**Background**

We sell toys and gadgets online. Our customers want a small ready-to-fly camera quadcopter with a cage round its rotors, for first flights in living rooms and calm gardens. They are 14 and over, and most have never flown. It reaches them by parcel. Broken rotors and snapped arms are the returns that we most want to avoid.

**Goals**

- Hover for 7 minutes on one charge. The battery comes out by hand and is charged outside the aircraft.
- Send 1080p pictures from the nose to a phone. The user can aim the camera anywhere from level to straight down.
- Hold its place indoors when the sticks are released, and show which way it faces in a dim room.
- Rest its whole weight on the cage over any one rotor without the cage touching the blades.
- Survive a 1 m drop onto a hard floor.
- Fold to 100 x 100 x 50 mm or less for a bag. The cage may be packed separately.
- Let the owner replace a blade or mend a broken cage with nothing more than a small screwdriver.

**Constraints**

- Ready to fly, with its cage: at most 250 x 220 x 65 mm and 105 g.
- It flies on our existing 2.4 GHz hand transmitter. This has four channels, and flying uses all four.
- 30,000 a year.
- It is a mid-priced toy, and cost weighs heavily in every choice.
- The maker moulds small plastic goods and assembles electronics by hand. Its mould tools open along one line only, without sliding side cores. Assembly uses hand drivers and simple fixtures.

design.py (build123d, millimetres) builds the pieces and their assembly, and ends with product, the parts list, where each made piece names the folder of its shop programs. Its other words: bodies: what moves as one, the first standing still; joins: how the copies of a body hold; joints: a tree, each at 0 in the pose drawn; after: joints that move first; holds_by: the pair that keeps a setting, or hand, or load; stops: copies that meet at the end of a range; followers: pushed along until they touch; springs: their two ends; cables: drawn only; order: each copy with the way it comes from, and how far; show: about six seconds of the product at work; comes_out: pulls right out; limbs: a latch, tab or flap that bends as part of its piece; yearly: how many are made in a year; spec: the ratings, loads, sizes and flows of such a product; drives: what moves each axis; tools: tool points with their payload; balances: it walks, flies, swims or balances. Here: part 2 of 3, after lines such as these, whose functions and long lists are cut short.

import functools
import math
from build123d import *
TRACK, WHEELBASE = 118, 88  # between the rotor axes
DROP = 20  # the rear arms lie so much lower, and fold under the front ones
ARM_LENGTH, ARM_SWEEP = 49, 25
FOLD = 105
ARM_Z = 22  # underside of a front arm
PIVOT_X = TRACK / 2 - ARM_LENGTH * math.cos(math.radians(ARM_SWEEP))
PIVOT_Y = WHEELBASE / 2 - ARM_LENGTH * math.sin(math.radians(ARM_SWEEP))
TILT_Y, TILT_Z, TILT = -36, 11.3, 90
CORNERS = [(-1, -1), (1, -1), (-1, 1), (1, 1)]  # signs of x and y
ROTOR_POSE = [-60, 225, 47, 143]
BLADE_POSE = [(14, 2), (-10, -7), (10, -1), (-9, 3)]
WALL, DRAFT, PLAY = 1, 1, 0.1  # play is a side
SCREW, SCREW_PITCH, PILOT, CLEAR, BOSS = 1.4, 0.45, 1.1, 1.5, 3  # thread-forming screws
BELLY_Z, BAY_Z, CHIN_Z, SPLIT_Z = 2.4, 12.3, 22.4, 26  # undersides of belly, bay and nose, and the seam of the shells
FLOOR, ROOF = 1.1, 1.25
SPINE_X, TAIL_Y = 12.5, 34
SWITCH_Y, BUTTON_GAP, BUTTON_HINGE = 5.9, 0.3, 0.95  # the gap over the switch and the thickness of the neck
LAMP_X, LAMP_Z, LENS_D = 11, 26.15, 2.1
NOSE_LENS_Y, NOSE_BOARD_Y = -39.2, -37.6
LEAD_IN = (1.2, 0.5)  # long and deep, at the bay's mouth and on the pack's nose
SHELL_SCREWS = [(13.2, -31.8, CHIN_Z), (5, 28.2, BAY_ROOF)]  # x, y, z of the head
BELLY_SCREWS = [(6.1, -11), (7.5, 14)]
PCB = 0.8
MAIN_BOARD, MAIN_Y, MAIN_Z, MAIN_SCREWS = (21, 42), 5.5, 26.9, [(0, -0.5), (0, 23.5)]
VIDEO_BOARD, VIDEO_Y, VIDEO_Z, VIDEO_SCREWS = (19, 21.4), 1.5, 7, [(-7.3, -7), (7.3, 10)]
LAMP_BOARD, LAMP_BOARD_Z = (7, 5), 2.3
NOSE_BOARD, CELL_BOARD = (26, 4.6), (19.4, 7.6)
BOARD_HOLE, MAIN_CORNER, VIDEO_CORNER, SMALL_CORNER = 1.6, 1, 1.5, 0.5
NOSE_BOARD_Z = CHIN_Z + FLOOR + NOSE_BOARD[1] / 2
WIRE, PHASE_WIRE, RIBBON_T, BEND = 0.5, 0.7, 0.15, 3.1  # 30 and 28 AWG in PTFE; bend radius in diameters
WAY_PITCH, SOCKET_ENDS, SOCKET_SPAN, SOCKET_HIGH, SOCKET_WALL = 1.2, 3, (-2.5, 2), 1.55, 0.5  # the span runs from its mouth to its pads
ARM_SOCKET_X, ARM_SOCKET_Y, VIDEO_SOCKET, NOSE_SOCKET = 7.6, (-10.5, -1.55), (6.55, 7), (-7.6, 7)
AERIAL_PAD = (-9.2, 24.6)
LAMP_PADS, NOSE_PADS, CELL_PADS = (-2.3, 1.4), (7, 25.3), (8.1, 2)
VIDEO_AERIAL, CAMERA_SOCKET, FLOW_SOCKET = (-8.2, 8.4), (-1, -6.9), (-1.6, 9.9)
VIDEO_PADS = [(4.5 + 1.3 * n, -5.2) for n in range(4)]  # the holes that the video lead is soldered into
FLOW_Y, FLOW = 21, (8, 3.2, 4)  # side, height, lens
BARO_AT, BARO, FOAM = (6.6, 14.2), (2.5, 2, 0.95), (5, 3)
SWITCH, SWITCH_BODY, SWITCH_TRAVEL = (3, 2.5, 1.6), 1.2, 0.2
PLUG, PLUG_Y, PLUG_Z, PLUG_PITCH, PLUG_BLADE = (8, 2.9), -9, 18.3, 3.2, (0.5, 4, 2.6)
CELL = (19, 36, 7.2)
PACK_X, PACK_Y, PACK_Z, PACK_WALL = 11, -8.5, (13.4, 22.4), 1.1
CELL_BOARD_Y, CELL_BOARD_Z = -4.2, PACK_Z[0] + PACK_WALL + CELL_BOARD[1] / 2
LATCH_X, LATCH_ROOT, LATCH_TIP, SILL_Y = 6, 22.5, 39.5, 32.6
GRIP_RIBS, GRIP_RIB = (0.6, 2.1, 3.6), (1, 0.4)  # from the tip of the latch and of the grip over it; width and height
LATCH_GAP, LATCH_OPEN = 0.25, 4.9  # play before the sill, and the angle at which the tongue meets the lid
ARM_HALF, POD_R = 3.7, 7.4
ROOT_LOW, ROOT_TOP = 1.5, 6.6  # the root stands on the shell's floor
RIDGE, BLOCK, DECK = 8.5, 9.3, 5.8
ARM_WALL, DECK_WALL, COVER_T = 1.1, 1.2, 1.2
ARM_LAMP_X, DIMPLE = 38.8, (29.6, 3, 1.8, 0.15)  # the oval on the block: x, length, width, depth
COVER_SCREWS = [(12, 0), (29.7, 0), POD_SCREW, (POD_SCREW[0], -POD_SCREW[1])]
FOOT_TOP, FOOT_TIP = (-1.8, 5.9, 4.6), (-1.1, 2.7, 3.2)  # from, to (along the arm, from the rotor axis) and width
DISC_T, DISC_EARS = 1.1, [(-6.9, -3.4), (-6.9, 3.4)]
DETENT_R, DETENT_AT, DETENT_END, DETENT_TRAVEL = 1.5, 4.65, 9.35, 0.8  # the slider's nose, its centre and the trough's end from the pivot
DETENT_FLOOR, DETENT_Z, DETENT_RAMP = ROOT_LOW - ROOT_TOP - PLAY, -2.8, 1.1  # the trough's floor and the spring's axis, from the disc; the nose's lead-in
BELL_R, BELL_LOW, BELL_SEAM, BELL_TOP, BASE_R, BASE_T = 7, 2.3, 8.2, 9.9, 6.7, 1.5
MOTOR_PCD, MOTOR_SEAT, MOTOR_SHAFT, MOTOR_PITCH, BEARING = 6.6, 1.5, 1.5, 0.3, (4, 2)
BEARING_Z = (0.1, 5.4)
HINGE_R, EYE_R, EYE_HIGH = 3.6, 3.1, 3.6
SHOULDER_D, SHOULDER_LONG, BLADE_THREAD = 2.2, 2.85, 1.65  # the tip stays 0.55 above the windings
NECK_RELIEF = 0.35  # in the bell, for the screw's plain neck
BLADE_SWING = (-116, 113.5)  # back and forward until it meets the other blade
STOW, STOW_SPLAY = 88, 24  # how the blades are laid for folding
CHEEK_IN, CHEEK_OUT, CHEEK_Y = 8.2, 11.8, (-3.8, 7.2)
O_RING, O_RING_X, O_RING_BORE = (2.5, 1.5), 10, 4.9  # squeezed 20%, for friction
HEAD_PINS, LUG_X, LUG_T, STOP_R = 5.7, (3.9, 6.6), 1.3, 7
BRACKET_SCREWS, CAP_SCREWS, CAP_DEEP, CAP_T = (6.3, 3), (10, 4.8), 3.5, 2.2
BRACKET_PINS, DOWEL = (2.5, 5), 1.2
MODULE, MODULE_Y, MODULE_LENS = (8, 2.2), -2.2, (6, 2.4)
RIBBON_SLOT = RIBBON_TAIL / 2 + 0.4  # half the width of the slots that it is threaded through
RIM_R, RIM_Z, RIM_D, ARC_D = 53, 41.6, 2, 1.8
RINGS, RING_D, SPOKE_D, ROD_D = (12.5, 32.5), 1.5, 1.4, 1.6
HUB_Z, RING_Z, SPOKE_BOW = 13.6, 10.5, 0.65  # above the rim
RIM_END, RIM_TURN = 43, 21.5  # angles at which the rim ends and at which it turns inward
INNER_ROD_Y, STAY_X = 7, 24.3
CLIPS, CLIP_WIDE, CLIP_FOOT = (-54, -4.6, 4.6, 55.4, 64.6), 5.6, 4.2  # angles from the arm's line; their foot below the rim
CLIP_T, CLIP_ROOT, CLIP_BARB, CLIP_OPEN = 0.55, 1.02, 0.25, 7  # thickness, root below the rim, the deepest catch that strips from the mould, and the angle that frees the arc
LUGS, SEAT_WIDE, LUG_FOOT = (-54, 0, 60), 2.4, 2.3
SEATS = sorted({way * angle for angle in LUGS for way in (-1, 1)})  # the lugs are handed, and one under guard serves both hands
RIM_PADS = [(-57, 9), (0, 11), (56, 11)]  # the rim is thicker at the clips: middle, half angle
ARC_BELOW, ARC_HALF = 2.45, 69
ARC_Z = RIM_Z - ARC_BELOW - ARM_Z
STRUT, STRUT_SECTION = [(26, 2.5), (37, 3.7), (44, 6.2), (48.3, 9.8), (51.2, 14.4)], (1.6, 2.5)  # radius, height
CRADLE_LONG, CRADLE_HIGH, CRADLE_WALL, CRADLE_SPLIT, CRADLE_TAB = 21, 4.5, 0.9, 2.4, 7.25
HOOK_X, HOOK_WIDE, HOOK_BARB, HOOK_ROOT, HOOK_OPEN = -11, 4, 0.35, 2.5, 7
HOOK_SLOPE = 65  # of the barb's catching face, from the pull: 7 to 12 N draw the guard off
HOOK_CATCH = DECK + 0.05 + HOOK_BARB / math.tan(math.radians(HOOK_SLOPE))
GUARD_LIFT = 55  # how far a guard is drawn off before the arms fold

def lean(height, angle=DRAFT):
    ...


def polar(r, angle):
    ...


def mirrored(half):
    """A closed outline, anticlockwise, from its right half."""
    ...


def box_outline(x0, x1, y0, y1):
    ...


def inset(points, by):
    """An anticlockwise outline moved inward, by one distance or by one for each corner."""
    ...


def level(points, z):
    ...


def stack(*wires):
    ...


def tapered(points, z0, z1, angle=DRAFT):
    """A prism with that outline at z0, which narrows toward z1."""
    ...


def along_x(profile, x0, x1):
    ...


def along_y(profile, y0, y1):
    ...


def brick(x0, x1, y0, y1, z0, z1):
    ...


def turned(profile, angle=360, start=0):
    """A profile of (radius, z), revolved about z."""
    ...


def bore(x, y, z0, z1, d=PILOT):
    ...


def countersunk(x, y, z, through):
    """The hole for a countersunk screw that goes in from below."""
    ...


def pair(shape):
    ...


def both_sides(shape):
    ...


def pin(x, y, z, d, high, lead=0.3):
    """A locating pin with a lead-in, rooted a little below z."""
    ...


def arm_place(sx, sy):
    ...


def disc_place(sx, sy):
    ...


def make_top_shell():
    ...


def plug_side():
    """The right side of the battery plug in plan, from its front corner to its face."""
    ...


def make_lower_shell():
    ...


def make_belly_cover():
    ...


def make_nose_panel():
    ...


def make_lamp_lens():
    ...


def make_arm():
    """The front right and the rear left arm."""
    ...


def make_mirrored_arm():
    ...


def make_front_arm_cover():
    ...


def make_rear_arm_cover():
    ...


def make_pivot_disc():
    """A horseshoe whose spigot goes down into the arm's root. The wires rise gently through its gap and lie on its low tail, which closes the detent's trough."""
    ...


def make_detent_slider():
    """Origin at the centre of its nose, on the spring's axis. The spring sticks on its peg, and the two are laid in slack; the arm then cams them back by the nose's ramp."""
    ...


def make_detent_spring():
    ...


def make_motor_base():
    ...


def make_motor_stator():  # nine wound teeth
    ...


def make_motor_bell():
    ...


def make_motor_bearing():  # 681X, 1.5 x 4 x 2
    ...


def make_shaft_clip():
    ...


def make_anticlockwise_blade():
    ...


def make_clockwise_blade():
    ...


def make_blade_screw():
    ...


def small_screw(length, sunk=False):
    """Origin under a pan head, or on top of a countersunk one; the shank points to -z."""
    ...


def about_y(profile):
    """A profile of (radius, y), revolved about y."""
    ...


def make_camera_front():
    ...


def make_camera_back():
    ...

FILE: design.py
def make_camera_module():
    (side, thick), (barrel, long) = MODULE, MODULE_LENS
    with BuildPart() as module:
        add(brick(-side / 2, side / 2, MODULE_Y, MODULE_Y + thick, -side / 2, side / 2))
        add(about_y([(0, MODULE_Y), (barrel / 2, MODULE_Y), (barrel / 2, MODULE_Y - long), (1.3, MODULE_Y - long), (1.3, MODULE_Y - long - 1.1), (0.9, MODULE_Y - long - 1.1), (0.7, MODULE_Y - long - 0.8), (0, MODULE_Y - long - 0.9)]))
    return module.part


def make_o_ring():
    with BuildPart() as ring:
        Torus((O_RING[0] + O_RING[1]) / 2, O_RING[1] / 2)
    return ring.part


def bearing_bore():
    return Solid.make_cylinder(O_RING_BORE / 2, 30, Plane.YZ.offset(-15))


def between_cheeks():
    return along_y(mirrored([(CHEEK_IN + 0.02, -1), (CHEEK_IN - 0.18, CHIN_Z - TILT_Z - FLOOR)]), -20, 20)


def make_camera_bracket():
    top, (front, back) = CHIN_Z - TILT_Z, CHEEK_Y
    with BuildPart() as bracket:
        add(along_y(mirrored([(CHEEK_OUT, 0), (CHEEK_OUT - 0.1, 4.2), (10.7, 5.4), (10.6, top)]), -10, 10))
        add(along_x([(front, 0), (back, 0), (back - 0.2, top), (-LUG_T - 1.1, top), (-LUG_T - 1.2, 4.2), (front + 0.05, 2.4)], -13, 13), mode=Mode.INTERSECT)
        add([between_cheeks(), bearing_bore()], mode=Mode.SUBTRACT)
        add(pair(tapered(box_outline(LUG_X[0], CHEEK_IN + 0.3, -LUG_T - 1.1, 0.04 - LUG_T), top, STOP_R, 0.6)))  # stop when the camera looks down
        add(pair(tapered(box_outline(9.2, 13, -1.2, back - 1.2), top + 0.1, 5.5)), mode=Mode.SUBTRACT)  # cored out
        add(brick(-RIBBON_SLOT, RIBBON_SLOT, -3, 1, 8, top + 1), mode=Mode.SUBTRACT)
        add(pair(pin(*BRACKET_PINS, top, DOWEL, FLOOR)))
        add([*pair(countersunk(*BRACKET_SCREWS, top - FLOOR, 2)), *pair(bore(*CAP_SCREWS, -1, 3.4))], mode=Mode.SUBTRACT)
    return bracket.part


def make_bracket_cap():
    front, back = CHEEK_Y
    with BuildPart() as cap:
        add(along_y(mirrored([(CHEEK_OUT - 0.9, -CAP_DEEP), (CHEEK_OUT - 0.03, -CAP_T), (CHEEK_OUT, 0)]), -10, 10))
        add(along_x([(front, 0), (front + 0.03, -1.6), (-2, -CAP_DEEP), (1.8, -CAP_DEEP), (3, -CAP_T), (STOP_R + 1.5, -CAP_T), (STOP_R + 1.5, 0)], -13, 13), mode=Mode.INTERSECT)
        add([along_y(mirrored([(CHEEK_IN + 0.07, -4), (CHEEK_IN, 0)]), -10, STOP_R), bearing_bore(), *pair(countersunk(*CAP_SCREWS, -CAP_T, 3))], mode=Mode.SUBTRACT)
        x, y = CHEEK_IN - 0.05, back + 0.05  # lips that locate it on the cheeks' rear corners
        add(pair(tapered([(x - WALL, y - 1.4), (x, y - 1.4), (x, y), (x + 2.4, y), (x + 2.4, y + 1.1), (x - WALL, y + 1.1)], 0, 1.2, 8)))
    return cap.part


# ---------------------------------------------------------------- battery and boards

def pack_outline(wall, end):
    """The pack in plan, with its nose's corners cut back."""
    long, deep = (1.5 * v for v in LEAD_IN)
    return inset(mirrored([(PACK_X - deep, PACK_Y), (PACK_X, PACK_Y + long), (PACK_X, end + wall)]), wall)


def pack_tub(wall=0.0):
    return tapered(pack_outline(wall, TAIL_Y + 0.1 + 3 * wall), PACK_Z[1], PACK_Z[0] + wall, 0.6)


def nose_bevel(z, way):
    """The lead-in on the nose's edge at that height; the pack lies above it for way = 1."""
    long, deep = LEAD_IN
    return along_x([(PACK_Y - long, z + 2 * way * deep), (PACK_Y + long, z), (PACK_Y + long, z - way), (PACK_Y - long, z - way)], -PACK_X - 1, PACK_X + 1)


def grip_ribs(z, way):
    wide, high = GRIP_RIB
    return [along_x([(y - wide / 2, z), (y + wide / 2, z), (y + wide / 4, z + way * high), (y - wide / 4, z + way * high)], 0.5 - LATCH_X, LATCH_X - 0.5) for y in (LATCH_TIP - d for d in GRIP_RIBS)]


def latch_line():
    """The underside of the latch tongue, (y, z)."""
    low = BAY_Z + PLAY
    return [(LATCH_ROOT - 1, PACK_Z[0]), (LATCH_ROOT, PACK_Z[0]), (LATCH_ROOT + 2.5, low), (LATCH_TIP, low)]


def socket_opening():
    return tapered(box_outline(-3.75, 3.75, PACK_Y - 1, PACK_Y + 2), PACK_Z[1], PLUG_Z - 2.4)


def make_battery_tray():
    floor, low = PACK_Z[0] + PACK_WALL, BAY_Z + PLAY
    with BuildPart() as tray:
        add(pack_tub())
        add([pack_tub(PACK_WALL), brick(-LATCH_X - 1, LATCH_X + 1, LATCH_ROOT - 0.5, LATCH_TIP, low, floor + 1)], mode=Mode.SUBTRACT)
        add(along_x(latch_line() + [(y + 0.15 * (0 < k < 3), z + PACK_WALL) for k, (y, z) in enumerate(latch_line())][::-1], -LATCH_X, LATCH_X))
        add(along_x([(SILL_Y - 2.2, low), (SILL_Y - 0.7, low - 0.6), (SILL_Y - LATCH_GAP, low - 0.6), (SILL_Y - LATCH_GAP, low)], -LATCH_X, LATCH_X))  # barb
        add(grip_ribs(low, -1))
        add([socket_opening(), nose_bevel(PACK_Z[0], 1)], mode=Mode.SUBTRACT)
        for y0 in (CELL_BOARD_Y - PLAY - WALL, CELL_BOARD_Y + PCB + PLAY):  # slots for the protection board
            add(pair(tapered(box_outline(PACK_X - 2, PACK_X - 0.4, y0, y0 + WALL), floor - 0.2, floor + 2.6, 0.6)))
    return tray.part


def make_battery_lid():
    top = PACK_Z[1] + WALL
    with BuildPart() as lid:
        add(tapered(pack_outline(0, TAIL_Y + 0.5), PACK_Z[1], top, 0).cut(nose_bevel(top, -1)))
        add(tapered(mirrored([(SPINE_X, TAIL_Y + 0.08), (SPINE_X, TAIL_Y + 1), (SPINE_X - 0.8, TAIL_Y + 1.7)]), top, PACK_Z[0], 0.6))
        add(brick(-LATCH_X - 0.5, LATCH_X + 0.5, TAIL_Y - 1, TAIL_Y + 3, PACK_Z[0] - 1, PACK_Z[0] + 1.25), mode=Mode.SUBTRACT)  # stops the latch short of the cell
        # a finger on this grip and the thumb on the latch under it pinch the pack and draw it out
        add(tapered(mirrored([(LATCH_X + 3, TAIL_Y + 1), (LATCH_X, LATCH_TIP)]), top, top - 1.6))
        add(grip_ribs(top, 1))
        inner = PACK_X - PACK_WALL - PLAY
        add(pair(brick(inner - PACK_WALL, inner, -1, TAIL_Y - 2, PACK_Z[1] - 0.6, top - 0.1)))  # lips that locate it while the glue sets
    return lid.part


def make_cell():
    wide, long, thick = CELL
    with BuildPart() as cell:
        Box(wide, long, thick, align=(Align.CENTER, Align.MIN, Align.MIN))
        fillet(cell.edges().filter_by(Axis.Y), 1.5)
    return cell.part


def plug_blades(play=0.0):
    thick, long, high = PLUG_BLADE
    return pair(brick(PLUG_PITCH / 2 - thick / 2 - play, PLUG_PITCH / 2 + thick / 2 + play, PLUG_Y - 1, PLUG_Y + long + 5 * play, PLUG_Z - high / 2 - 5 * play, PLUG_Z + high / 2 + 5 * play))


def make_battery_plug():
    with BuildPart() as plug:
        outline, foot = mirrored(plug_side()), PLUG_Z - 2.3
        add([stack(level(inset(outline, 0.3), foot), level(outline, foot + 0.4), level(outline, MAIN_Z)), *plug_blades()])
    return plug.part


def make_battery_socket():
    with BuildPart() as socket:
        add(brick(-3.5, 3.5, PACK_Y + 0.1, CELL_BOARD_Y, PLUG_Z - 2.3, PLUG_Z + 2.3))
        add(plug_blades(0.04), mode=Mode.SUBTRACT)
    return socket.part


def board(size, corner, holes=(), middle=0.0):
    with BuildPart() as bare:
        with BuildSketch():
            RectangleRounded(*size, corner)
            for x, y in holes:
                with Locations((x, y - middle)):
                    Circle(BOARD_HOLE / 2, mode=Mode.SUBTRACT)
        extrude(amount=PCB)
    return bare.part


def make_main_board():
    return board(MAIN_BOARD, MAIN_CORNER, MAIN_SCREWS, MAIN_Y)


def make_video_board():
    return board(VIDEO_BOARD, VIDEO_CORNER, VIDEO_SCREWS, VIDEO_Y)


def make_nose_lamp_board():
    return board(NOSE_BOARD, SMALL_CORNER)


def make_arm_lamp_board():
    return board(LAMP_BOARD, SMALL_CORNER)


def make_protection_board():
    return board(CELL_BOARD, SMALL_CORNER)


def block(wide, long, high):
    with BuildPart() as part:
        Box(wide, long, high, align=(Align.CENTER, Align.CENTER, Align.MIN))
    return part.part


def make_barometer():
    return block(*BARO)


def make_foam_pad():
    return block(FOAM[0], FOAM[0], FOAM[1])


def make_power_switch():
    with BuildPart() as switch:
        add(block(*SWITCH[:2], SWITCH_BODY))
        add(bore(0, 0, SWITCH_BODY - 0.5 - SWITCH_TRAVEL, SWITCH_BODY, 1.56), mode=Mode.SUBTRACT)
    return switch.part


def make_switch_plunger():
    with BuildPart() as plunger:
        add(bore(0, 0, SWITCH_BODY - 0.5, SWITCH[2], 1.5))
    return plunger.part


def lead_plug(ways, play=0.0):
    """In its socket's axes: the wires leave toward -y, and a key on its +x side fits the socket one way only."""
    half, (mouth, back) = ((ways - 1) * WAY_PITCH + SOCKET_ENDS) / 2 - SOCKET_WALL, SOCKET_SPAN
    outline = [(-half, mouth), (half, mouth), (half, -0.5), (half + 0.25, -0.5), (half + 0.25, 0.5), (half, 0.5), (half, back - SOCKET_WALL), (-half, back - SOCKET_WALL)]
    with BuildPart() as plug:
        add(tapered(inset(outline, -play), 0.2, SOCKET_HIGH, 0))
    return plug.part


def lead_socket(ways):
    half = ((ways - 1) * WAY_PITCH + SOCKET_ENDS) / 2
    with BuildPart() as socket:
        add(brick(-half, half, *SOCKET_SPAN, 0, SOCKET_HIGH))
        add(lead_plug(ways, 0.02), mode=Mode.SUBTRACT)
    return socket.part


def make_arm_socket():
    return lead_socket(5)


def make_arm_plug():
    return lead_plug(5)


def make_video_socket():
    return lead_socket(4)


def make_video_plug():
    return lead_plug(4)


def make_nose_socket():
    return lead_socket(2)


def make_nose_plug():
    return lead_plug(2)


def make_flow_sensor():
    side, high, lens = FLOW
    with BuildPart() as sensor:
        add([block(side, side, high), bore(0, 0, -0.8, 0, lens)])
    return sensor.part


# ---------------------------------------------------------------- cage

def rod(path, d):
    return Solid.sweep(Face(Wire.make_circle(d / 2, Plane(path @ 0, x_dir=(path % 0).cross(Vector(0, 0, 1)).cross(path % 0), z_dir=path % 0))), path)


def dome_z(r):
    """Height of the spokes above the rim, inside the outer ring."""
    drop = HUB_Z - RING_Z
    radius = (RINGS[1] ** 2 + drop ** 2) / (2 * drop)
    return HUB_Z - radius + math.sqrt(radius ** 2 - r ** 2)


def bow(start, end):
    """The arc of a rod from the rings' height down to the rim; both ends are (x, y)."""
    return Edge.make_three_point_arc((*start, RING_Z), ((start[0] + end[0]) / 2, (start[1] + end[1]) / 2, SPOKE_BOW * RING_Z), (*end, 0))


def front_rim_y(x):
    """The front rim bends inward between the rotors."""
    dx, y = polar(RIM_R, -90 - RIM_TURN)
    radius = (TRACK / 2 + dx) / math.sin(math.radians(RIM_TURN))
    return y - radius * math.cos(math.radians(RIM_TURN)) + math.sqrt(radius ** 2 - x ** 2)


def on_rotor(r, angle):
    x, y = polar(r, angle)
    return TRACK / 2 + x, y


KNOT = on_rotor(RINGS[1], 240 - ARM_SWEEP)  # where ring, spoke, cross rod and stay meet
OVER_ROTOR = Pos(TRACK / 2, 0, 0) * Rot(0, 0, -ARM_SWEEP)


def along_rim(profile, angle, wide):
    return turned([(RIM_R + r, z) for r, z in profile], wide, angle - wide / 2)


def on_rims(profile, angle, wide):
    """A profile of (distance outside the rim, z), swept along a short stretch of both rims."""
    return pair(OVER_ROTOR * along_rim(profile, angle, wide))


def make_top_guard():
    """Origin on the rim's level, midway between its two rotors."""
    spoke = rod(Edge.make_three_point_arc(*[(r, 0, dome_z(r)) for r in (1.45, RINGS[0], RINGS[1])]), SPOKE_D)
    face, tip = ARC_D / 2 - 0.02, ARC_D / 2 - CLIP_BARB  # it presses lightly on the arc
    back = face + CLIP_T
    clip = [(0.2, 0.6), (back - 0.3, 0.6), (back - 0.05, 0.1), (back, -CLIP_FOOT), (face + 0.1, -CLIP_FOOT), (tip, -ARC_BELOW - 0.9), (tip, -ARC_BELOW - 0.67), (face, -ARC_BELOW - 0.3), (face, -1.15), (tip - 0.05, -0.7), (0.2, -0.3)]
    lug = [(-0.2, -0.3), (-face, -0.7), (-face - 0.02, 0.25 - LUG_FOOT), (-face - 0.25, -LUG_FOOT), (-1.6, -LUG_FOOT), (-1.65, 1.35), (-0.2, 1.2)]
    pad = [(-0.75, 0.3), (0.7, 0.3), (0.45, 1.3), (-0.5, 1.3)]
    with BuildPart() as rose:  # the rings and spokes over the right rotor
        add([Solid.make_torus(r, RING_D / 2, Plane.XY.offset(dome_z(r))).rotate(Axis.Z, 30) for r in RINGS])
        add(Pos(0, 0, HUB_Z) * turned([(0, -0.8), (1.4, -0.8), (1.8, -0.5), (1.85, 0), (1.8, 0.5), (1.4, 0.8), (0, 0.8)], start=30))
        add([spoke.rotate(Axis.Z, 60 * k) for k in range(6)])
        add([Solid.make_sphere(0.9, Plane((*polar(RINGS[1], 60 * k), RING_Z))) for k in range(6)])
        add([rod(bow(polar(RINGS[1], a), polar(RIM_R, a)), ROD_D) for a in (-60, 0, 60)])
    turn, inner_x = on_rotor(RIM_R, -90 - RIM_TURN), TRACK / 2 - math.sqrt(RINGS[1] ** 2 - INNER_ROD_Y ** 2)
    side = Edge.make_three_point_arc(on_rotor(RIM_R, RIM_END), on_rotor(RIM_R, -45), turn)
    rim = Wire([side, Edge.make_three_point_arc(turn, (0, front_rim_y(0)), (-turn[0], turn[1])), side.mirror(Plane.YZ)])
    with BuildPart() as guard:
        add(rod(rim, RIM_D))
        add(pair(OVER_ROTOR * rose.part))
        add([rod(Edge.make_line((-x, y, RING_Z), (x, y, RING_Z)), ROD_D + 0.1) for x, y in (KNOT, (inner_x, INNER_ROD_Y))])
        add(pair(Solid.make_sphere(0.95, Plane((inner_x, INNER_ROD_Y, RING_Z)))))
        add([rod(Edge.make_line((0, INNER_ROD_Y, RING_Z), (0, KNOT[1], RING_Z)), SPOKE_D), rod(bow((0, KNOT[1]), (0, front_rim_y(0))), RING_D)])
        add(pair(rod(bow(KNOT, (STAY_X, front_rim_y(STAY_X))), RING_D)))
        add([c for a in CLIPS for c in on_rims(clip, a, CLIP_WIDE)])
        add([c for a in LUGS for c in on_rims(lug, a, SEAT_WIDE)])
        add([c for a, half in RIM_PADS for c in on_rims(pad, a, 2 * half)])
    return guard.part


def strut_path():
    return Edge.make_spline([(POD_R + 0.6, 0, CRADLE_SPLIT), *[(r, 0, z) for r, z in STRUT], (RIM_R - 0.3, 0, ARC_Z - 0.6)])


def cradle_plan(grow, z0, z1, back=0.0):
    with BuildPart() as prism:
        with BuildSketch(Plane.XY.offset(z0)):
            Circle(POD_R + grow)
            Rectangle(CRADLE_LONG + back, 2 * (ARM_HALF + grow), align=(Align.MAX, Align.CENTER))
            fillet([v for v in vertices() if -POD_R - grow < v.X < 0], 2 - grow)
        extrude(amount=z1 - z0, taper=0.6)
    return prism.part


def hook_slots():
    """The slots that free the two hooks from the cradle's walls."""
    return [slot for way in (-1, 1) for x in [HOOK_X + way * (HOOK_WIDE / 2 + 0.5)] for slot in both_sides(tapered(box_outline(x - 0.5, x + 0.5, 3, 6), DECK + 2, HOOK_ROOT, 0.6))]


def hook_window(top):
    """The opening under a hook, through which the mould forms its barb."""
    return brick(HOOK_X - HOOK_WIDE / 2, HOOK_X + HOOK_WIDE / 2, ARM_HALF - 1.1, ARM_HALF + PLAY + 0.02, -2, top)


def make_under_guard():
    """Origin on the rotor's axis, at the arm's underside; x points away from the body."""
    outer, catch, inner = PLAY + CRADLE_WALL, HOOK_CATCH, ARM_HALF + PLAY + 0.05
    barb = ARM_HALF - lean(DECK) - HOOK_BARB
    hook = [(inner, CRADLE_HIGH - 0.5), (ARM_HALF + outer - 0.03, CRADLE_HIGH - 0.5), (ARM_HALF + outer - 0.08, catch + 1.1), (inner, catch + 1.1), (barb, catch + 0.3), (barb, catch), (inner, catch - (inner - barb) / math.tan(math.radians(HOOK_SLOPE)))]
    tab = [(POD_R + PLAY + 0.05, CRADLE_HIGH - 0.5), (POD_R + outer - 0.03, CRADLE_HIGH - 0.5), (POD_R + outer - 0.08, CRADLE_TAB), (POD_R + PLAY + 0.1, CRADLE_TAB)]
    path = strut_path()
    strut = Solid.sweep(Face(Wire([Edge.make_ellipse(STRUT_SECTION[1] / 2, STRUT_SECTION[0] / 2, Plane(path @ 0, x_dir=(path % 0).cross(Vector(0, 1, 0)), z_dir=path % 0))])), path, is_frenet=False)
    with BuildPart() as guard:
        add([cradle_plan(outer, CRADLE_SPLIT, -CRADLE_WALL), cradle_plan(outer, CRADLE_SPLIT, CRADLE_HIGH)])
        add([strut.rotate(Axis.Z, a) for a in (-60, 0, 60)])
        add([cradle_plan(PLAY + 0.05, CRADLE_HIGH, 0, back=2), *both_sides(hook_window(0.1))], mode=Mode.SUBTRACT)
        with BuildSketch(Plane.XY.offset(-CRADLE_WALL)):  # the foot passes through
            with Locations(((FOOT_TOP[0] + FOOT_TOP[1]) / 2, 0)):
                RectangleRounded(FOOT_TOP[1] - FOOT_TOP[0] + 0.4, FOOT_TOP[2] + 0.4, 0.8)
        extrude(amount=CRADLE_WALL, mode=Mode.SUBTRACT)
        add([*both_sides(along_x(hook, HOOK_X - HOOK_WIDE / 2, HOOK_X + HOOK_WIDE / 2)), turned(tab, 30, -15)])
        add(hook_slots(), mode=Mode.SUBTRACT)
        ends = [(*polar(RIM_R, a), ARC_Z) for a in (-ARC_HALF, 0, ARC_HALF)]
        add(rod(Edge.make_three_point_arc(*ends), ARC_D))
        knuckle = [(-2, -2.5), (-1, -3.3), (0.2, -1.8), (0.4, 0), (-0.5, 0.3), (-1.8, -0.4)]
        face, top = ARC_D / 2 - 0.03, ARC_BELOW - RIM_D / 2 - 0.02
        seat = [(-face, 0), (0.5, 0), (0.4, top), (0.02 - face, top)]
        add([Pos(0, 0, ARC_Z) * along_rim(profile, a, SEAT_WIDE - less) for profile, angles, less in ((knuckle, (-60, 0, 60), 0), (seat, SEATS, 0.2)) for a in angles])
    return guard.part


# ---------------------------------------------------------------- assembly

ARMS = [arm_place(*c) for c in CORNERS]
DISCS = [disc_place(*c) for c in CORNERS]
DETENTS = [d * Pos(-DETENT_AT, 0, DETENT_Z) for d in DISCS]
PODS = [a * Pos(ARM_LENGTH, 0, 0) for a in ARMS]
MOTORS = [p * Pos(0, 0, DECK) for p in PODS]
BELLS = [Pos(m.position) * Rot(0, 0, a) for m, a in zip(MOTORS, ROTOR_POSE)]
HINGES = [[b * Rot(0, 0, 180 * k) * Pos(HINGE_R, 0, BELL_TOP) for k in (0, 1)] for b in BELLS]
BLADES = [[h * Rot(0, 0, a) for h, a in zip(hs, swings)] for hs, swings in zip(HINGES, BLADE_POSE)]
CAMERA = Pos(0, TILT_Y, TILT_Z)
ARM_SOCKETS = [Pos(sx * ARM_SOCKET_X, ARM_SOCKET_Y[sy > 0], MAIN_Z + PCB) * Rot(0, 0, -90 * sx) for sx, sy in CORNERS]
VIDEO_LEAD, NOSE_LEAD = (Pos(*at, MAIN_Z + PCB) for at in (VIDEO_SOCKET, NOSE_SOCKET))
UP = Rot(180, 0, 0)  # a screw that goes in from below
SIDES = (-1, 1)

if __name__ == "__main__":
    arm, disc, lens, lamp_board = make_arm(), make_pivot_disc(), make_lamp_lens(), make_arm_lamp_board()
    front_cover, rear_cover, top_guard, under_guard = make_front_arm_cover(), make_rear_arm_cover(), make_top_guard(), make_under_guard()
    motor_base, stator, bell, bearing, clip = make_motor_base(), make_motor_stator(), make_motor_bell(), make_motor_bearing(), make_shaft_clip()
    anticlockwise, clockwise, blade_screw, o_ring = make_anticlockwise_blade(), make_clockwise_blade(), make_blade_screw(), make_o_ring()
    mirrored_arm, slider, spring, arm_socket, arm_plug = make_mirrored_arm(), make_detent_slider(), make_detent_spring(), make_arm_socket(), make_arm_plug()
    shell_screw, cover_screw, pan_screw, motor_screw = small_screw(5, True), small_screw(4, True), small_screw(4), small_screw(3)

    assembly = Compound(children=[
        make_lower_shell(),  # Lower shell-1
        make_top_shell(),  # Top shell-1
        make_belly_cover(),  # Belly cover-1
        make_nose_panel(),  # Nose panel-1
        *[a * arm for a in ARMS[1:3]],  # Arm
        *[a * mirrored_arm for a in ARMS[::3]],  # Mirrored arm
        *[a * front_cover for a in ARMS[:2]],  # Front arm cover
        *[a * rear_cover for a in ARMS[2:]],  # Rear arm cover
        *[d * disc for d in DISCS],  # Pivot disc
        *[d * slider for d in DETENTS],  # Detent slider
        *[d * Rot(0, -90, 0) * spring for d in DETENTS],  # Detent spring
        *[a * Pos(ARM_LAMP_X, 0, DECK - DECK_WALL) * lens for a in ARMS],  # Lamp lens
        *[Pos(s * LAMP_X, NOSE_LENS_Y, LAMP_Z) * Rot(90, 0, 0) * lens for s in SIDES],  # Lamp lens
        *[a * Pos(ARM_LAMP_X, 0, LAMP_BOARD_Z) * lamp_board for a in ARMS],  # Arm lamp board
        *[m * motor_base for m in MOTORS],  # Motor base
        *[m * stator for m in MOTORS],  # Motor stator
        *[m * Pos(0, 0, z) * bearing for m in MOTORS for z in BEARING_Z],  # Motor bearing
        *[b * bell for b in BELLS],  # Motor bell
        *[b * Pos(0, 0, -0.3) * clip for b in BELLS],  # Shaft clip
        *[b * anticlockwise for b in BLADES[0] + BLADES[3]],  # Anticlockwise blade
        *[b * clockwise for b in BLADES[1] + BLADES[2]],  # Clockwise blade
        *[h * blade_screw for hs in HINGES for h in hs],  # Blade screw
        CAMERA * make_camera_bracket(),  # Camera bracket-1
        CAMERA * make_bracket_cap(),  # Bracket cap-1
        CAMERA * make_camera_front(),  # Camera front-1
        CAMERA * make_camera_back(),  # Camera back-1
        CAMERA * make_camera_module(),  # Camera module-1
        *[CAMERA * Pos(s * O_RING_X, 0, 0) * Rot(0, 90, 0) * o_ring for s in SIDES],  # O-ring
        Pos(0, MAIN_Y, MAIN_Z) * make_main_board(),  # Main board-1
        Pos(0, SWITCH_Y, MAIN_Z + PCB) * make_power_switch(),  # Power switch-1
        Pos(0, SWITCH_Y, MAIN_Z + PCB) * make_switch_plunger(),  # Switch plunger-1
        Pos(*BARO_AT, MAIN_Z + PCB) * make_barometer(),  # Barometer-1
        Pos(*BARO_AT, MAIN_Z + PCB) * make_foam_pad(),  # Foam pad-1
        make_battery_plug(),  # Battery plug-1
        *[s * arm_socket for s in ARM_SOCKETS],  # Arm socket
        *[s * arm_plug for s in ARM_SOCKETS],  # Arm plug
        VIDEO_LEAD * make_video_socket(),  # Video socket-1
        VIDEO_LEAD * make_video_plug(),  # Video plug-1
        NOSE_LEAD * make_nose_socket(),  # Nose socket-1
        NOSE_LEAD * make_nose_plug(),  # Nose plug-1
        Pos(0, VIDEO_Y, VIDEO_Z) * make_video_board(),  # Video board-1
        Pos(0, FLOW_Y, BELLY_Z + FLOOR) * make_flow_sensor(),  # Flow sensor-1
        Pos(0, NOSE_BOARD_Y + PCB, NOSE_BOARD_Z) * Rot(90, 0, 0) * make_nose_lamp_board(),  # Nose lamp board-1
        make_battery_tray(),  # Battery tray-1
        make_battery_lid(),  # Battery lid-1
        Pos(0, TAIL_Y - CELL[1], PACK_Z[0] + PACK_WALL) * make_cell(),  # Cell-1
        Pos(0, CELL_BOARD_Y + PCB, CELL_BOARD_Z) * Rot(90, 0, 0) * make_protection_board(),  # Protection board-1
        make_battery_socket(),  # Battery socket-1
        *[p * under_guard for p in PODS],  # Under guard
        Pos(0, -WHEELBASE / 2, RIM_Z) * top_guard,  # Top guard-1
        Pos(0, WHEELBASE / 2, RIM_Z - DROP) * Rot(0, 0, 180) * top_guard,  # Top guard-2
        *[Pos(s * x, y, z) * UP * shell_screw for x, y, z in SHELL_SCREWS for s in SIDES],  # Shell screw
        *[Pos(s * x, y, BELLY_Z) * UP * shell_screw for x, y in BELLY_SCREWS for s in SIDES],  # Shell screw
        *[CAMERA * Pos(s * CAP_SCREWS[0], CAP_SCREWS[1], -CAP_T) * UP * shell_screw for s in SIDES],  # Shell screw
        *[a * Pos(x, y, 0) * UP * cover_screw for a in ARMS for x, y in COVER_SCREWS],  # Cover screw
        *[Pos(s * BRACKET_SCREWS[0], TILT_Y + BRACKET_SCREWS[1], CHIN_Z - FLOOR) * UP * cover_screw for s in SIDES],  # Cover screw
        *[d * Pos(x, y, 0) * pan_screw for d in DISCS for x, y in DISC_EARS],  # Pan screw
        *[Pos(x, y, z + PCB) * pan_screw for holes, z in ((MAIN_SCREWS, MAIN_Z), (VIDEO_SCREWS, VIDEO_Z)) for x, y in holes],  # Pan screw
        *[m * Pos(*polar(MOTOR_PCD / 2, 120 * k), -MOTOR_SEAT) * UP * motor_screw for m in MOTORS for k in range(3)],  # Motor screw
    ])


# ---------------------------------------------------------------- product

NAMES = ["front left", "front right", "rear left", "rear right"]  # as seen from ahead
YELLOW, BLACK, SMOKE = "#f2b53a plastic", "black plastic", "#8d8783 plastic"
MOTOR = "brushless outrunner motor 1104, 6500 rpm/V, 3.7 V 12 W"
LEAD = "wire-to-board connector Molex Pico-EZmate, {} ways, 2.5 A"
TACTILE = "tactile switch B3U-1000P, 12 V 50 mA"
SCREW_THREAD = {"male": True, "d": SCREW, "pitch": -SCREW_PITCH}
Z_UP, Z_DOWN, TO_TAIL = [0, 0, 1], [0, 0, -1], [0, 1, 0]


def point(place, *p):
    return [round(v, 3) for v in (place * Pos(*p)).position]


def copies(name, *numbers):
    return [f"{name}-{n}" for n in numbers]


def share(name, k, each, first=1):
    """The copies of a piece that belong to corner k."""
    return copies(name, *range(first + k * each, first + (k + 1) * each))


def made(folder, material, finish, **more):
    return {"folder": folder, "material": material, "finish": finish, **more}


def bought(name, material, finish, grams, **more):
    return {"bought": name, "material": material, "finish": finish, "grams": grams, **more}


def screw(name, length, start=0.0, thread=SCREW_THREAD):
    return bought(name, "steel", "blackened steel", round(0.02 + 0.011 * length, 3), threads=[{**thread, "from": [0, 0, -start], "to": [0, 0, -length]}])


def connector(name, ways):
    return {f"{name} {half}": bought(LEAD.format(ways), "PA6", finish, round(0.012 * ways, 3)) for half, finish in (("socket", "white plastic"), ("plug", BLACK))}


def tapped(places, z0, z1):
    return [{"male": False, "d": SCREW, "pitch": MOTOR_PITCH, "from": [x, y, z0], "to": [x, y, z1]} for x, y in places]


def blade_copy(k, j):
    return f"{'Anticlockwise' if k in (0, 3) else 'Clockwise'} blade-{2 * (k > 1) + j + 1}"


def arm_copy(k):
    return f"{'Mirrored arm' if k in (0, 3) else 'Arm'}-{k // 2 + 1}"


def cover_copy(k):
    return f"{'Rear' if k > 1 else 'Front'} arm cover-{k % 2 + 1}"


def lead_copies(half):
    return [*copies(f"Arm {half}", 1, 2, 3, 4), f"Video {half}-1", f"Nose {half}-1"]


def motor_copies(k):
    return [f"Motor base-{k + 1}", f"Motor stator-{k + 1}", *share("Motor bearing", k, 2)], [f"Motor bell-{k + 1}", f"Shaft clip-{k + 1}"]


def put(names, way=None, travel=12, **more):
    return {"put": [names] if isinstance(names, str) else names, **({"from": way, "travel": travel} if way else {}), **more}


def arm_steps(k):
    return {"group": f"{NAMES[k]} arm", "steps": [
        put(arm_copy(k)), put(sum(motor_copies(k), []), Z_UP), put(share("Motor screw", k, 3), Z_DOWN), put(f"Lamp lens-{k + 1}", Z_DOWN),
        put(f"Arm lamp board-{k + 1}", Z_DOWN), put(cover_copy(k), Z_DOWN), put(share("Cover screw", k, 4), Z_DOWN, 26)]}


def hang_arms(*corners):
    return [step for k in corners for step in (put(f"@{NAMES[k]} detent", Z_UP), put(f"@{NAMES[k]} arm", Z_UP, 30), put(f"Pivot disc-{k + 1}", Z_UP), put(share("Pan screw", k, 2), Z_UP))]


def cable(d, colour, *stretches):
    """Each stretch is a body and its corner points; the cable runs straight between them, and rounds each with a radius of BEND diameters or more."""
    spots = [(body, Vector(*p)) for body, points in stretches for p in points]
    ways = [(q - p).normalized() for (_, p), (_, q) in zip(spots, spots[1:])]
    through = [(*spots[0], ways[0])]
    for (body, p), a, b in zip(spots[1:], ways, ways[1:]):
        reach = max(max(BEND * d, 1.1) * math.tan(math.radians(a.get_angle(b)) / 2), 0.5)
        through += [(body, p - a * reach, a), (body, p + b * reach, b)]
    through.append((*spots[-1], ways[-1]))
    return {"d": d, "finish": colour + " plastic", "through": [[body, [round(v, 3) for v in p], [round(v, 3) for v in way]] for body, p, way in through]}


def way_in(socket, ways, n):
    """Where wire n enters its plug, counted from the socket's first pad."""
    return point(socket, (n - (ways - 1) / 2) * WAY_PITCH, SOCKET_SPAN[0], 0.9)


def arm_wire(k, n):
    """Wire n of corner k, counted from the outside of its bends in the body: a phase, a lamp wire, and so on. It passes the bosses, slants up through the pivot and loops to its plug."""
    (sx, sy), lamp = CORNERS[k], n % 2
    hand = -sx * sy
    across, lane, side = hand * ABREAST * (n - 2), 0.4 + 0.6 * n, hand * (2.05 if n > 1 else -2.05)
    high = (1.7, 2.5, 2.5, 3.2, 1.7)[n]  # they lie over each other beside the bosses
    if lamp:
        x, y = ARM_LAMP_X + LAMP_PADS[0], hand * (n - 2) * LAMP_PADS[1]
        start = [(x, y, LAMP_BOARD_Z), (x - 1, y * 1.2, 1.9), (33.6, side, 2.1), (31.4, side, high + 0.1)]
    else:
        slot = ARM_LENGTH - 4.4
        start = [(slot, across, DECK + BELL_LOW), (slot, across, 1.6), (34.4, across, 1.6), (30.8, side, high)]
    over = ROOT_TOP + PLAY + PHASE_WIRE / 2 + 0.05 + 0.55 * lamp
    inside = [*start, (10.6, side, high + 0.4), (6.4 + 0.8 * (n == 2), across, 3.5 + 0.6 * lamp), (1.5 + 0.2 * lamp, across, 3.5 + 0.6 * lamp)]
    z, y = ARM_Z - DROP * (sy > 0) + over, sy * PIVOT_Y - sy * ABREAST * (n - 2)
    end = way_in(ARM_SOCKETS[k], 5, n if sx > 0 else 4 - n)
    outside = [(sx * (PIVOT_X - 1.7), y, z), (sx * (PIVOT_X - 8), y, z), (sx * lane, sy * PIVOT_Y - sy * 0.6 * (n - 2), z + 0.2 - 0.55 * lamp)]
    if sy > 0:
        outside += [(sx * lane, 14, 10.5), (sx * lane, RISER_Y, 10.5), (sx * lane, RISER_Y, 15), (sx * (lane + 3.1), RISER_Y, 25), (sx * (lane + 3.1), RISER_Y, 30.7), (sx * lane, -7.5, 30.7)]
    outside += [(sx * lane, end[1], MAIN_Z + 2.4), end]
    return cable(WIRE if lamp else PHASE_WIRE, ("black", "blue", "red", "black", "white")[n], (f"{NAMES[k]} arm", [point(ARMS[k], *p) for p in inside]), ("body", outside))


def video_wire(n):
    (x, y), end = VIDEO_PADS[n], way_in(VIDEO_LEAD, 4, n)
    u, v = 0.55 * (n // 2), 0.55 * (n % 2)  # its place in the bundle
    return cable(WIRE, ("red", "black", "white", "yellow")[n], ("body", [
        (x, y, VIDEO_TOP), (x, y, 11.5 - v), (3.3 + u, -8.2 - u, 11.5 - v), (3.2 + u, -13.9 - v, 11.5 - v), (3.2 + u, -13.9 - v, 15), (6.6 + 0.55 * n, -14.4, 21), (6.6 + 0.55 * n, RISER_Y, 25),
        (6.6 + 0.55 * n, RISER_Y, 30.4), (end[0], end[1] - 3.4, 30.1), end]))


def nose_wire(n):
    side, end = 2 * n - 1, way_in(NOSE_LEAD, 2, n)
    x, y = side * NOSE_PADS[0], NOSE_BOARD_Y + PCB
    return cable(WIRE, ("red", "black")[n], ("body", [(x, y, NOSE_PADS[1]), (x, y + 1.5, NOSE_PADS[1] + 0.9), (x * 0.7, -31.5, 29.6), (side * 0.4, -26, 30.7), (end[0], -18, 31), (end[0], end[1] - 3.4, 30.1), end]))


# Rails: VBAT, 3.7 V from the cell through its fuse, its protection board, the plug and a shunt: 3.2 A in a hover, 8.3 A at full throttle, and held under 10 A by the controller.
# The cell bears 13.5 A, and its protection trips at 14 A at the earliest. 3.0 V, 0.1 A, from the main board's regulator. 3.3 V, 0.6 A, from its buck-boost converter, which
# holds that down to 2.5 V on the cell; 2.8 V and 1.5 V, 0.1 A each, from the video board's regulators. The pack is charged outside the aircraft, from a USB lead on its socket.
# Each motor: a controller and three half bridges (5 A) on VBAT, a five-way plug, and three wires through its arm: 1.2 A in a hover, 2.2 A at full throttle, 3.3 A for a moment.
# Arm lamps: two wires each, in the same plug. Nose lamps: a two-way plug. All lamps share a 0.1 A resetting fuse and one transistor.
# Video board: 3.3 V, ground and a serial pair, soldered into it and ending in a four-way plug. Camera and flow sensor: a ribbon each to the video board.
# The button is the stop: it holds the four drives' controllers in reset, which opens their bridges whatever the flight controller does.
# When a blade is blocked, its motor's controller reports the stall, and all four drives are cut out.
# An arm's crimped contacts are threaded through its root before they are pushed into their plug; the plugs then pass the shaft one by one.
# The camera's ribbon is drawn down the shaft and plugged while the belly is still off, and its 25 mm of slack then lie folded in the nose.
# Each aerial wire is 31 long, a quarter wave at 2.4 GHz; the video board's lies along the belly's side and down its front wall
VIDEO_TOP, RISER_Y, RIBBON_Y, ABREAST = VIDEO_Z + PCB, -15.95, -16.5, 0.36
CABLES = [
    *[arm_wire(k, n) for k in range(4) for n in range(5)],
    *[nose_wire(n) for n in range(2)],
    *[video_wire(n) for n in range(4)],
    cable(RIBBON_T, "orange", ("camera", [point(CAMERA, 0, y, 2.2) for y in (0, 6.4)]),
          ("body", [point(CAMERA, 0, 6.4, 6.5), point(CAMERA, 0, 0.1, 8.6), (0, TILT_Y + 0.1, 23.7), (0, -18.5, 23.7), (0, -18.5, 26), (0, -31, 26), (0, -31, 28.3), (0, RIBBON_Y, 28.3), (0, RIBBON_Y, 10.8),
                    (CAMERA_SOCKET[0], -13.5, VIDEO_TOP + 0.4), (*CAMERA_SOCKET, VIDEO_TOP + 0.2)])),
    cable(RIBBON_T, "orange", ("body", [(FLOW_SOCKET[0], FLOW_Y - FLOW[0] / 2, 6.4), (FLOW_SOCKET[0], 14, VIDEO_TOP + 0.3), (*FLOW_SOCKET, VIDEO_TOP + 0.2)])),
    cable(WIRE, "white", ("body", [(*AERIAL_PAD, MAIN_Z + PCB), (AERIAL_PAD[0], AERIAL_PAD[1] - 1.5, MAIN_Z + 2.3), (-10, 10, 30.4), (-10, AERIAL_PAD[1] - 30, 31)])),
    cable(WIRE, "grey", ("body", [(*VIDEO_AERIAL, VIDEO_TOP), (VIDEO_AERIAL[0] - 0.8, VIDEO_AERIAL[1] - 2, 9.5), (-10.3, 2, 10.5), (-10.3, -7, 10.5), (-7.6, -15.4, 10.8), (-6, -13.3, 4.9)])),
    *[cable(1.2, colour, ("battery", [(s * CELL_PADS[0], TAIL_Y - CELL[1], CELL_BOARD_Z + CELL_PADS[1]), (s * CELL_PADS[0], CELL_BOARD_Y + PCB, CELL_BOARD_Z + CELL_PADS[1])])) for s, colour in ((1, "red"), (-1, "black"))],
]

TOPS_OFF = {"front top guard off": GUARD_LIFT, "rear top guard off": GUARD_LIFT}
CAGE_OFF = {**TOPS_OFF, **{f"{name} under guard off": GUARD_LIFT for name in NAMES}}


def hook_name(k, side):
    return f"{NAMES[k]} hook {1 + (side > 0)}"


def hooks_open(*corners):
    return {hook_name(k, side): HOOK_OPEN for k in corners for side in SIDES}


def clips_open(*corners):
    return {f"{NAMES[k]} clip {n + 1}": CLIP_OPEN for k in corners for n in range(len(CLIPS))}


def spun(turns):
    return {f"{name} rotor": 360 * turns for name in NAMES}


def stowed(k, turns=0):
    """Rotor and blades of corner k laid back along the arm; the rear ones splay outward, clear of the body."""
    sx, sy = CORNERS[k]
    heading = ARMS[k].orientation.Z + 180 - sx * sy * STOW_SPLAY * (sy > 0)
    return {f"{NAMES[k]} rotor": round(sx * sy * (heading - 90 - ROTOR_POSE[k]) % 360) + 360 * turns, **{f"{NAMES[k]} blade {j + 1}": way * STOW - BLADE_POSE[k][j] for j, way in enumerate((1, -1))}}


bodies, joints, joins, stops, limbs, followers, springs = {"body": ["Lower shell-1"]}, [], [], [], [], [], []
for k, (name, (sx, sy)) in enumerate(zip(NAMES, CORNERS)):
    fixed, turning = motor_copies(k)
    own_arm, guard_copy, shell_copy = arm_copy(k), f"Under guard-{k + 1}", "Belly cover-1" if sy > 0 else "Lower shell-1"
    slider_copy = f"Detent slider-{k + 1}"
    before_fold = {**CAGE_OFF, **stowed(k)} if sy > 0 else {**CAGE_OFF, **stowed(k), **stowed(k + 2), f"{NAMES[k + 2]} fold": FOLD}
    bodies[f"{name} arm"] = [own_arm, cover_copy(k), f"Lamp lens-{k + 1}", f"Arm lamp board-{k + 1}", *fixed, *share("Motor screw", k, 3), *share("Cover screw", k, 4)]
    bodies[f"{name} rotor"] = turning + share("Blade screw", k, 2)
    bodies[f"{name} detent"] = [slider_copy]
    bodies[f"{name} under guard"] = [guard_copy]
    joints += [
        {"name": f"{name} fold", "type": "hinge", "on": "body", "moves": f"{name} arm", "at": point(ARMS[k], 0, 0, ROOT_TOP), "axis": [0, 0, -sx * sy], "range": [0, FOLD],
         "holds_by": [slider_copy, own_arm], "after": before_fold, "lifted": True},
        {"name": f"{name} detent", "type": "slide", "on": "body", "moves": f"{name} detent", "at": point(DETENTS[k], -2, 0, 0), "axis": [-sx, 0, 0], "range": [0, DETENT_TRAVEL]},
        {"name": f"{name} rotor", "type": "hinge", "on": f"{name} arm", "moves": f"{name} rotor", "at": point(MOTORS[k], 0, 0, 4), "axis": [0, 0, sx * sy]},
        # a pull spreads the two hooks and draws the guard off; they hold it only when it is home, and then it is put aside
        {"name": f"{name} under guard off", "type": "slide", "on": f"{name} arm", "moves": f"{name} under guard", "at": point(PODS[k], 0, 0, 0), "axis": Z_DOWN, "range": [0, GUARD_LIFT],
         "comes_out": True, "lifted": True, "after": {**TOPS_OFF, **hooks_open(k)}, "holds_by": [guard_copy, own_arm]}]
    for j in (0, 1):
        blade = f"{name} blade {j + 1}"
        ends = sorted(sx * sy * end - BLADE_POSE[k][j] for end in BLADE_SWING)
        bodies[blade] = [blade_copy(k, j)]
        joints.append({"name": blade, "type": "hinge", "on": f"{name} rotor", "moves": blade, "at": point(HINGES[k][j], 0, 0, 1.5), "axis": Z_UP, "range": ends})
        stops += [{"joint": blade, "at": at, "between": [blade_copy(k, j), blade_copy(k, 1 - j)]} for at in ends]
    stops += [{"joint": f"{name} fold", "at": at, "between": [own_arm, shell_copy]} for at in (0, FOLD)]
    stops += [{"joint": f"{name} detent", "at": at, "between": [slider_copy, other]} for at, other in ((0, own_arm), (DETENT_TRAVEL, shell_copy))]
    followers.append({"joint": f"{name} detent", "between": [slider_copy, own_arm], "toward": -1})
    springs.append({"copy": f"Detent spring-{k + 1}", "from": [f"{name} detent", point(DETENTS[k], 0, 0, 0)], "to": ["body", point(DETENTS[k], DETENT_AT - DETENT_END, 0, 0)]})
    joins.append([f"Lamp lens-{k + 1}", own_arm, "glue"])
    for side in SIDES:
        limbs.append({"name": hook_name(k, side), "of": guard_copy, "box": [[HOOK_X - HOOK_WIDE / 2 - 0.3, side * 4 - 1.5, HOOK_ROOT + 0.1], [HOOK_X + HOOK_WIDE / 2 + 0.3, side * 4 + 1.5, 8]],
                      "at": point(PODS[k], HOOK_X, side * (ARM_HALF + 0.55), HOOK_ROOT + 0.1), "axis": list(-side * PODS[k].x_axis.direction), "range": [0, HOOK_OPEN]})
    for n, angle in enumerate(CLIPS):
        corners = [(-sx * sy * x, y) for r in (0.55, 1.6) for end in SIDES for x, y in [on_rotor(RIM_R + r, angle + end * (CLIP_WIDE / 2 + 0.1) - ARM_SWEEP)]]
        root = PODS[k] * Rot(0, 0, -sx * sy * angle)
        limbs.append({"name": f"{name} clip {n + 1}", "of": f"Top guard-{k // 2 + 1}", "box": [[*map(min, zip(*corners)), -CLIP_FOOT - 0.4], [*map(max, zip(*corners)), -CLIP_ROOT]],
                      "at": point(root, RIM_R + 1.2, 0, RIM_Z - ARM_Z - CLIP_ROOT), "axis": list(-root.y_axis.direction), "range": [0, CLIP_OPEN]})
for k, end in enumerate(("front", "rear")):
    bodies[f"{end} top guard"] = [f"Top guard-{k + 1}"]
    # it is clipped to two under guards, not to the body, and is peeled off clip by clip
    joints.append({"name": f"{end} top guard off", "type": "slide", "on": "body", "moves": f"{end} top guard", "at": point(PODS[2 * k], RIM_R, 0, ARC_Z), "axis": Z_UP, "range": [0, GUARD_LIFT],
                   "comes_out": True, "after": clips_open(2 * k, 2 * k + 1), "holds_by": [f"Top guard-{k + 1}", f"Under guard-{2 * k + 1}"]})
    stops.append({"joint": f"{end} top guard off", "at": 0, "between": [f"Top guard-{k + 1}", f"Under guard-{2 * k + 1}"]})
bodies["camera"] = ["Camera front-1", "Camera back-1", "Camera module-1", "O-ring-1", "O-ring-2"]
bodies["plunger"] = ["Switch plunger-1"]
bodies["battery"] = ["Battery tray-1", "Battery lid-1", "Cell-1", "Protection board-1", "Battery socket-1"]

product = {
    "name": "Caged folding camera quadcopter",
    "yearly": 30000,
    "pieces": {
        "Top shell": made("top_shell", "ABS", YELLOW),
        "Lower shell": made("lower_shell", "ABS", YELLOW),
        "Belly cover": made("belly_cover", "ABS", YELLOW),
        "Nose panel": made("nose_panel", "ABS", YELLOW),
        "Lamp lens": made("lamp_lens", "PC", "clear"),
        "Arm": made("arm", "ABS", BLACK),
        "Mirrored arm": made("mirrored_arm", "ABS", BLACK),
        "Front arm cover": made("front_arm_cover", "ABS", BLACK),
        "Rear arm cover": made("rear_arm_cover", "ABS", BLACK),
        "Pivot disc": made("pivot_disc", "acetal (POM)", "white plastic"),
        "Detent slider": made("detent_slider", "acetal (POM)", "white plastic"),
        "Detent spring": made("detent_spring", "stainless steel 304", "steel"),
        "Anticlockwise blade": made("anticlockwise_blade", "PA6", SMOKE),
        "Clockwise blade": made("clockwise_blade", "PA6", SMOKE),
        # its thread has a dry locking patch, and each spare blade comes with a new screw
        "Blade screw": made("blade_screw", "bolt steel 23MnB4", "nickel", threads=[{"male": True, "d": SCREW, "pitch": MOTOR_PITCH, "from": [0, 0, -MOTOR_PITCH], "to": [0, 0, -BLADE_THREAD]}]),
        "Camera bracket": made("camera_bracket", "ABS", BLACK),
        "Bracket cap": made("bracket_cap", "ABS", BLACK),
        "Camera front": made("camera_front", "ABS", BLACK),
        "Camera back": made("camera_back", "ABS", BLACK),
        "Battery tray": made("battery_tray", "ABS", BLACK),
        "Battery lid": made("battery_lid", "ABS", BLACK),
        # tough nylon: it takes 1.3 N on one hub, or 1.7 N on two, to bring a ring down to the blades; the aircraft weighs 0.9 N, and has as much spare thrust
        "Top guard": made("top_guard", "PA6", BLACK),
        "Under guard": made("under_guard", "PA6", BLACK),
        "Main board": made("main_board", "FR4", "green"),
        "Video board": made("video_board", "FR4", "green"),
        "Nose lamp board": made("nose_lamp_board", "FR4", "green"),
        "Arm lamp board": made("arm_lamp_board", "FR4", "green"),
        "Protection board": made("protection_board", "FR4", "green"),
        "Foam pad": made("foam_pad", "foam", "black foam"),
        "Motor base": bought(MOTOR, "aluminium", "black paint", 0.6, threads=tapped([polar(MOTOR_PCD / 2, 120 * k) for k in range(3)], 0, BASE_T)),
        "Motor stator": bought(MOTOR, "copper", "copper", 2),
        "Motor bearing": bought(MOTOR, "steel", "steel", 0.1),
        "Motor bell": bought(MOTOR, "steel", "aluminium", 2.2, threads=tapped([(HINGE_R, 0), (-HINGE_R, 0)], BELL_TOP - NECK_RELIEF, BELL_SEAM)),
        "Shaft clip": bought(MOTOR, "steel", "steel", 0.01),
        "Camera module": bought("camera module OV5640, 1080p with its own JPEG encoder, 8 x 8, 2.8 V 0.25 W, with ribbon", "glass", "dark grey plastic", 0.8),
        "Flow sensor": bought("optical-flow camera module 8 x 8, 3 V 0.06 W, with ribbon", "glass", BLACK, 0.6),
        "Barometer": bought("barometer BMP280, 3 V", "steel", "steel", 0.01),
        "Power switch": bought(TACTILE, "steel", "steel", 0.02),
        "Switch plunger": bought(TACTILE, "PA6", BLACK, 0.01),
        "Battery plug": bought("two-blade battery plug, 15 A", "PA6", BLACK, 0.7),
        "Battery socket": bought("two-pole battery socket, 15 A", "PA6", BLACK, 0.4),
        **connector("Arm", 5), **connector("Video", 4), **connector("Nose", 2),
        "Cell": bought("lithium polymer cell 721936, 3.7 V 450 mAh 30C", "aluminium", "aluminium", 12),
        "O-ring": {"bought": "ORING 2.5x1.5", "material": "rubber NBR", "finish": "black rubber"},
        "Shell screw": screw("thread-forming screw for plastics, countersunk, 1.4 x 5", 5, 0.7),
        "Cover screw": screw("thread-forming screw for plastics, countersunk, 1.4 x 4", 4, 0.7),
        "Pan screw": screw("thread-forming screw for plastics, pan head, 1.4 x 4", 4),
        "Motor screw": screw("pan head screw M1.4 x 3, cross recess, with locking patch", 3, thread={**SCREW_THREAD, "pitch": MOTOR_PITCH}),
    },
    "bodies": bodies,
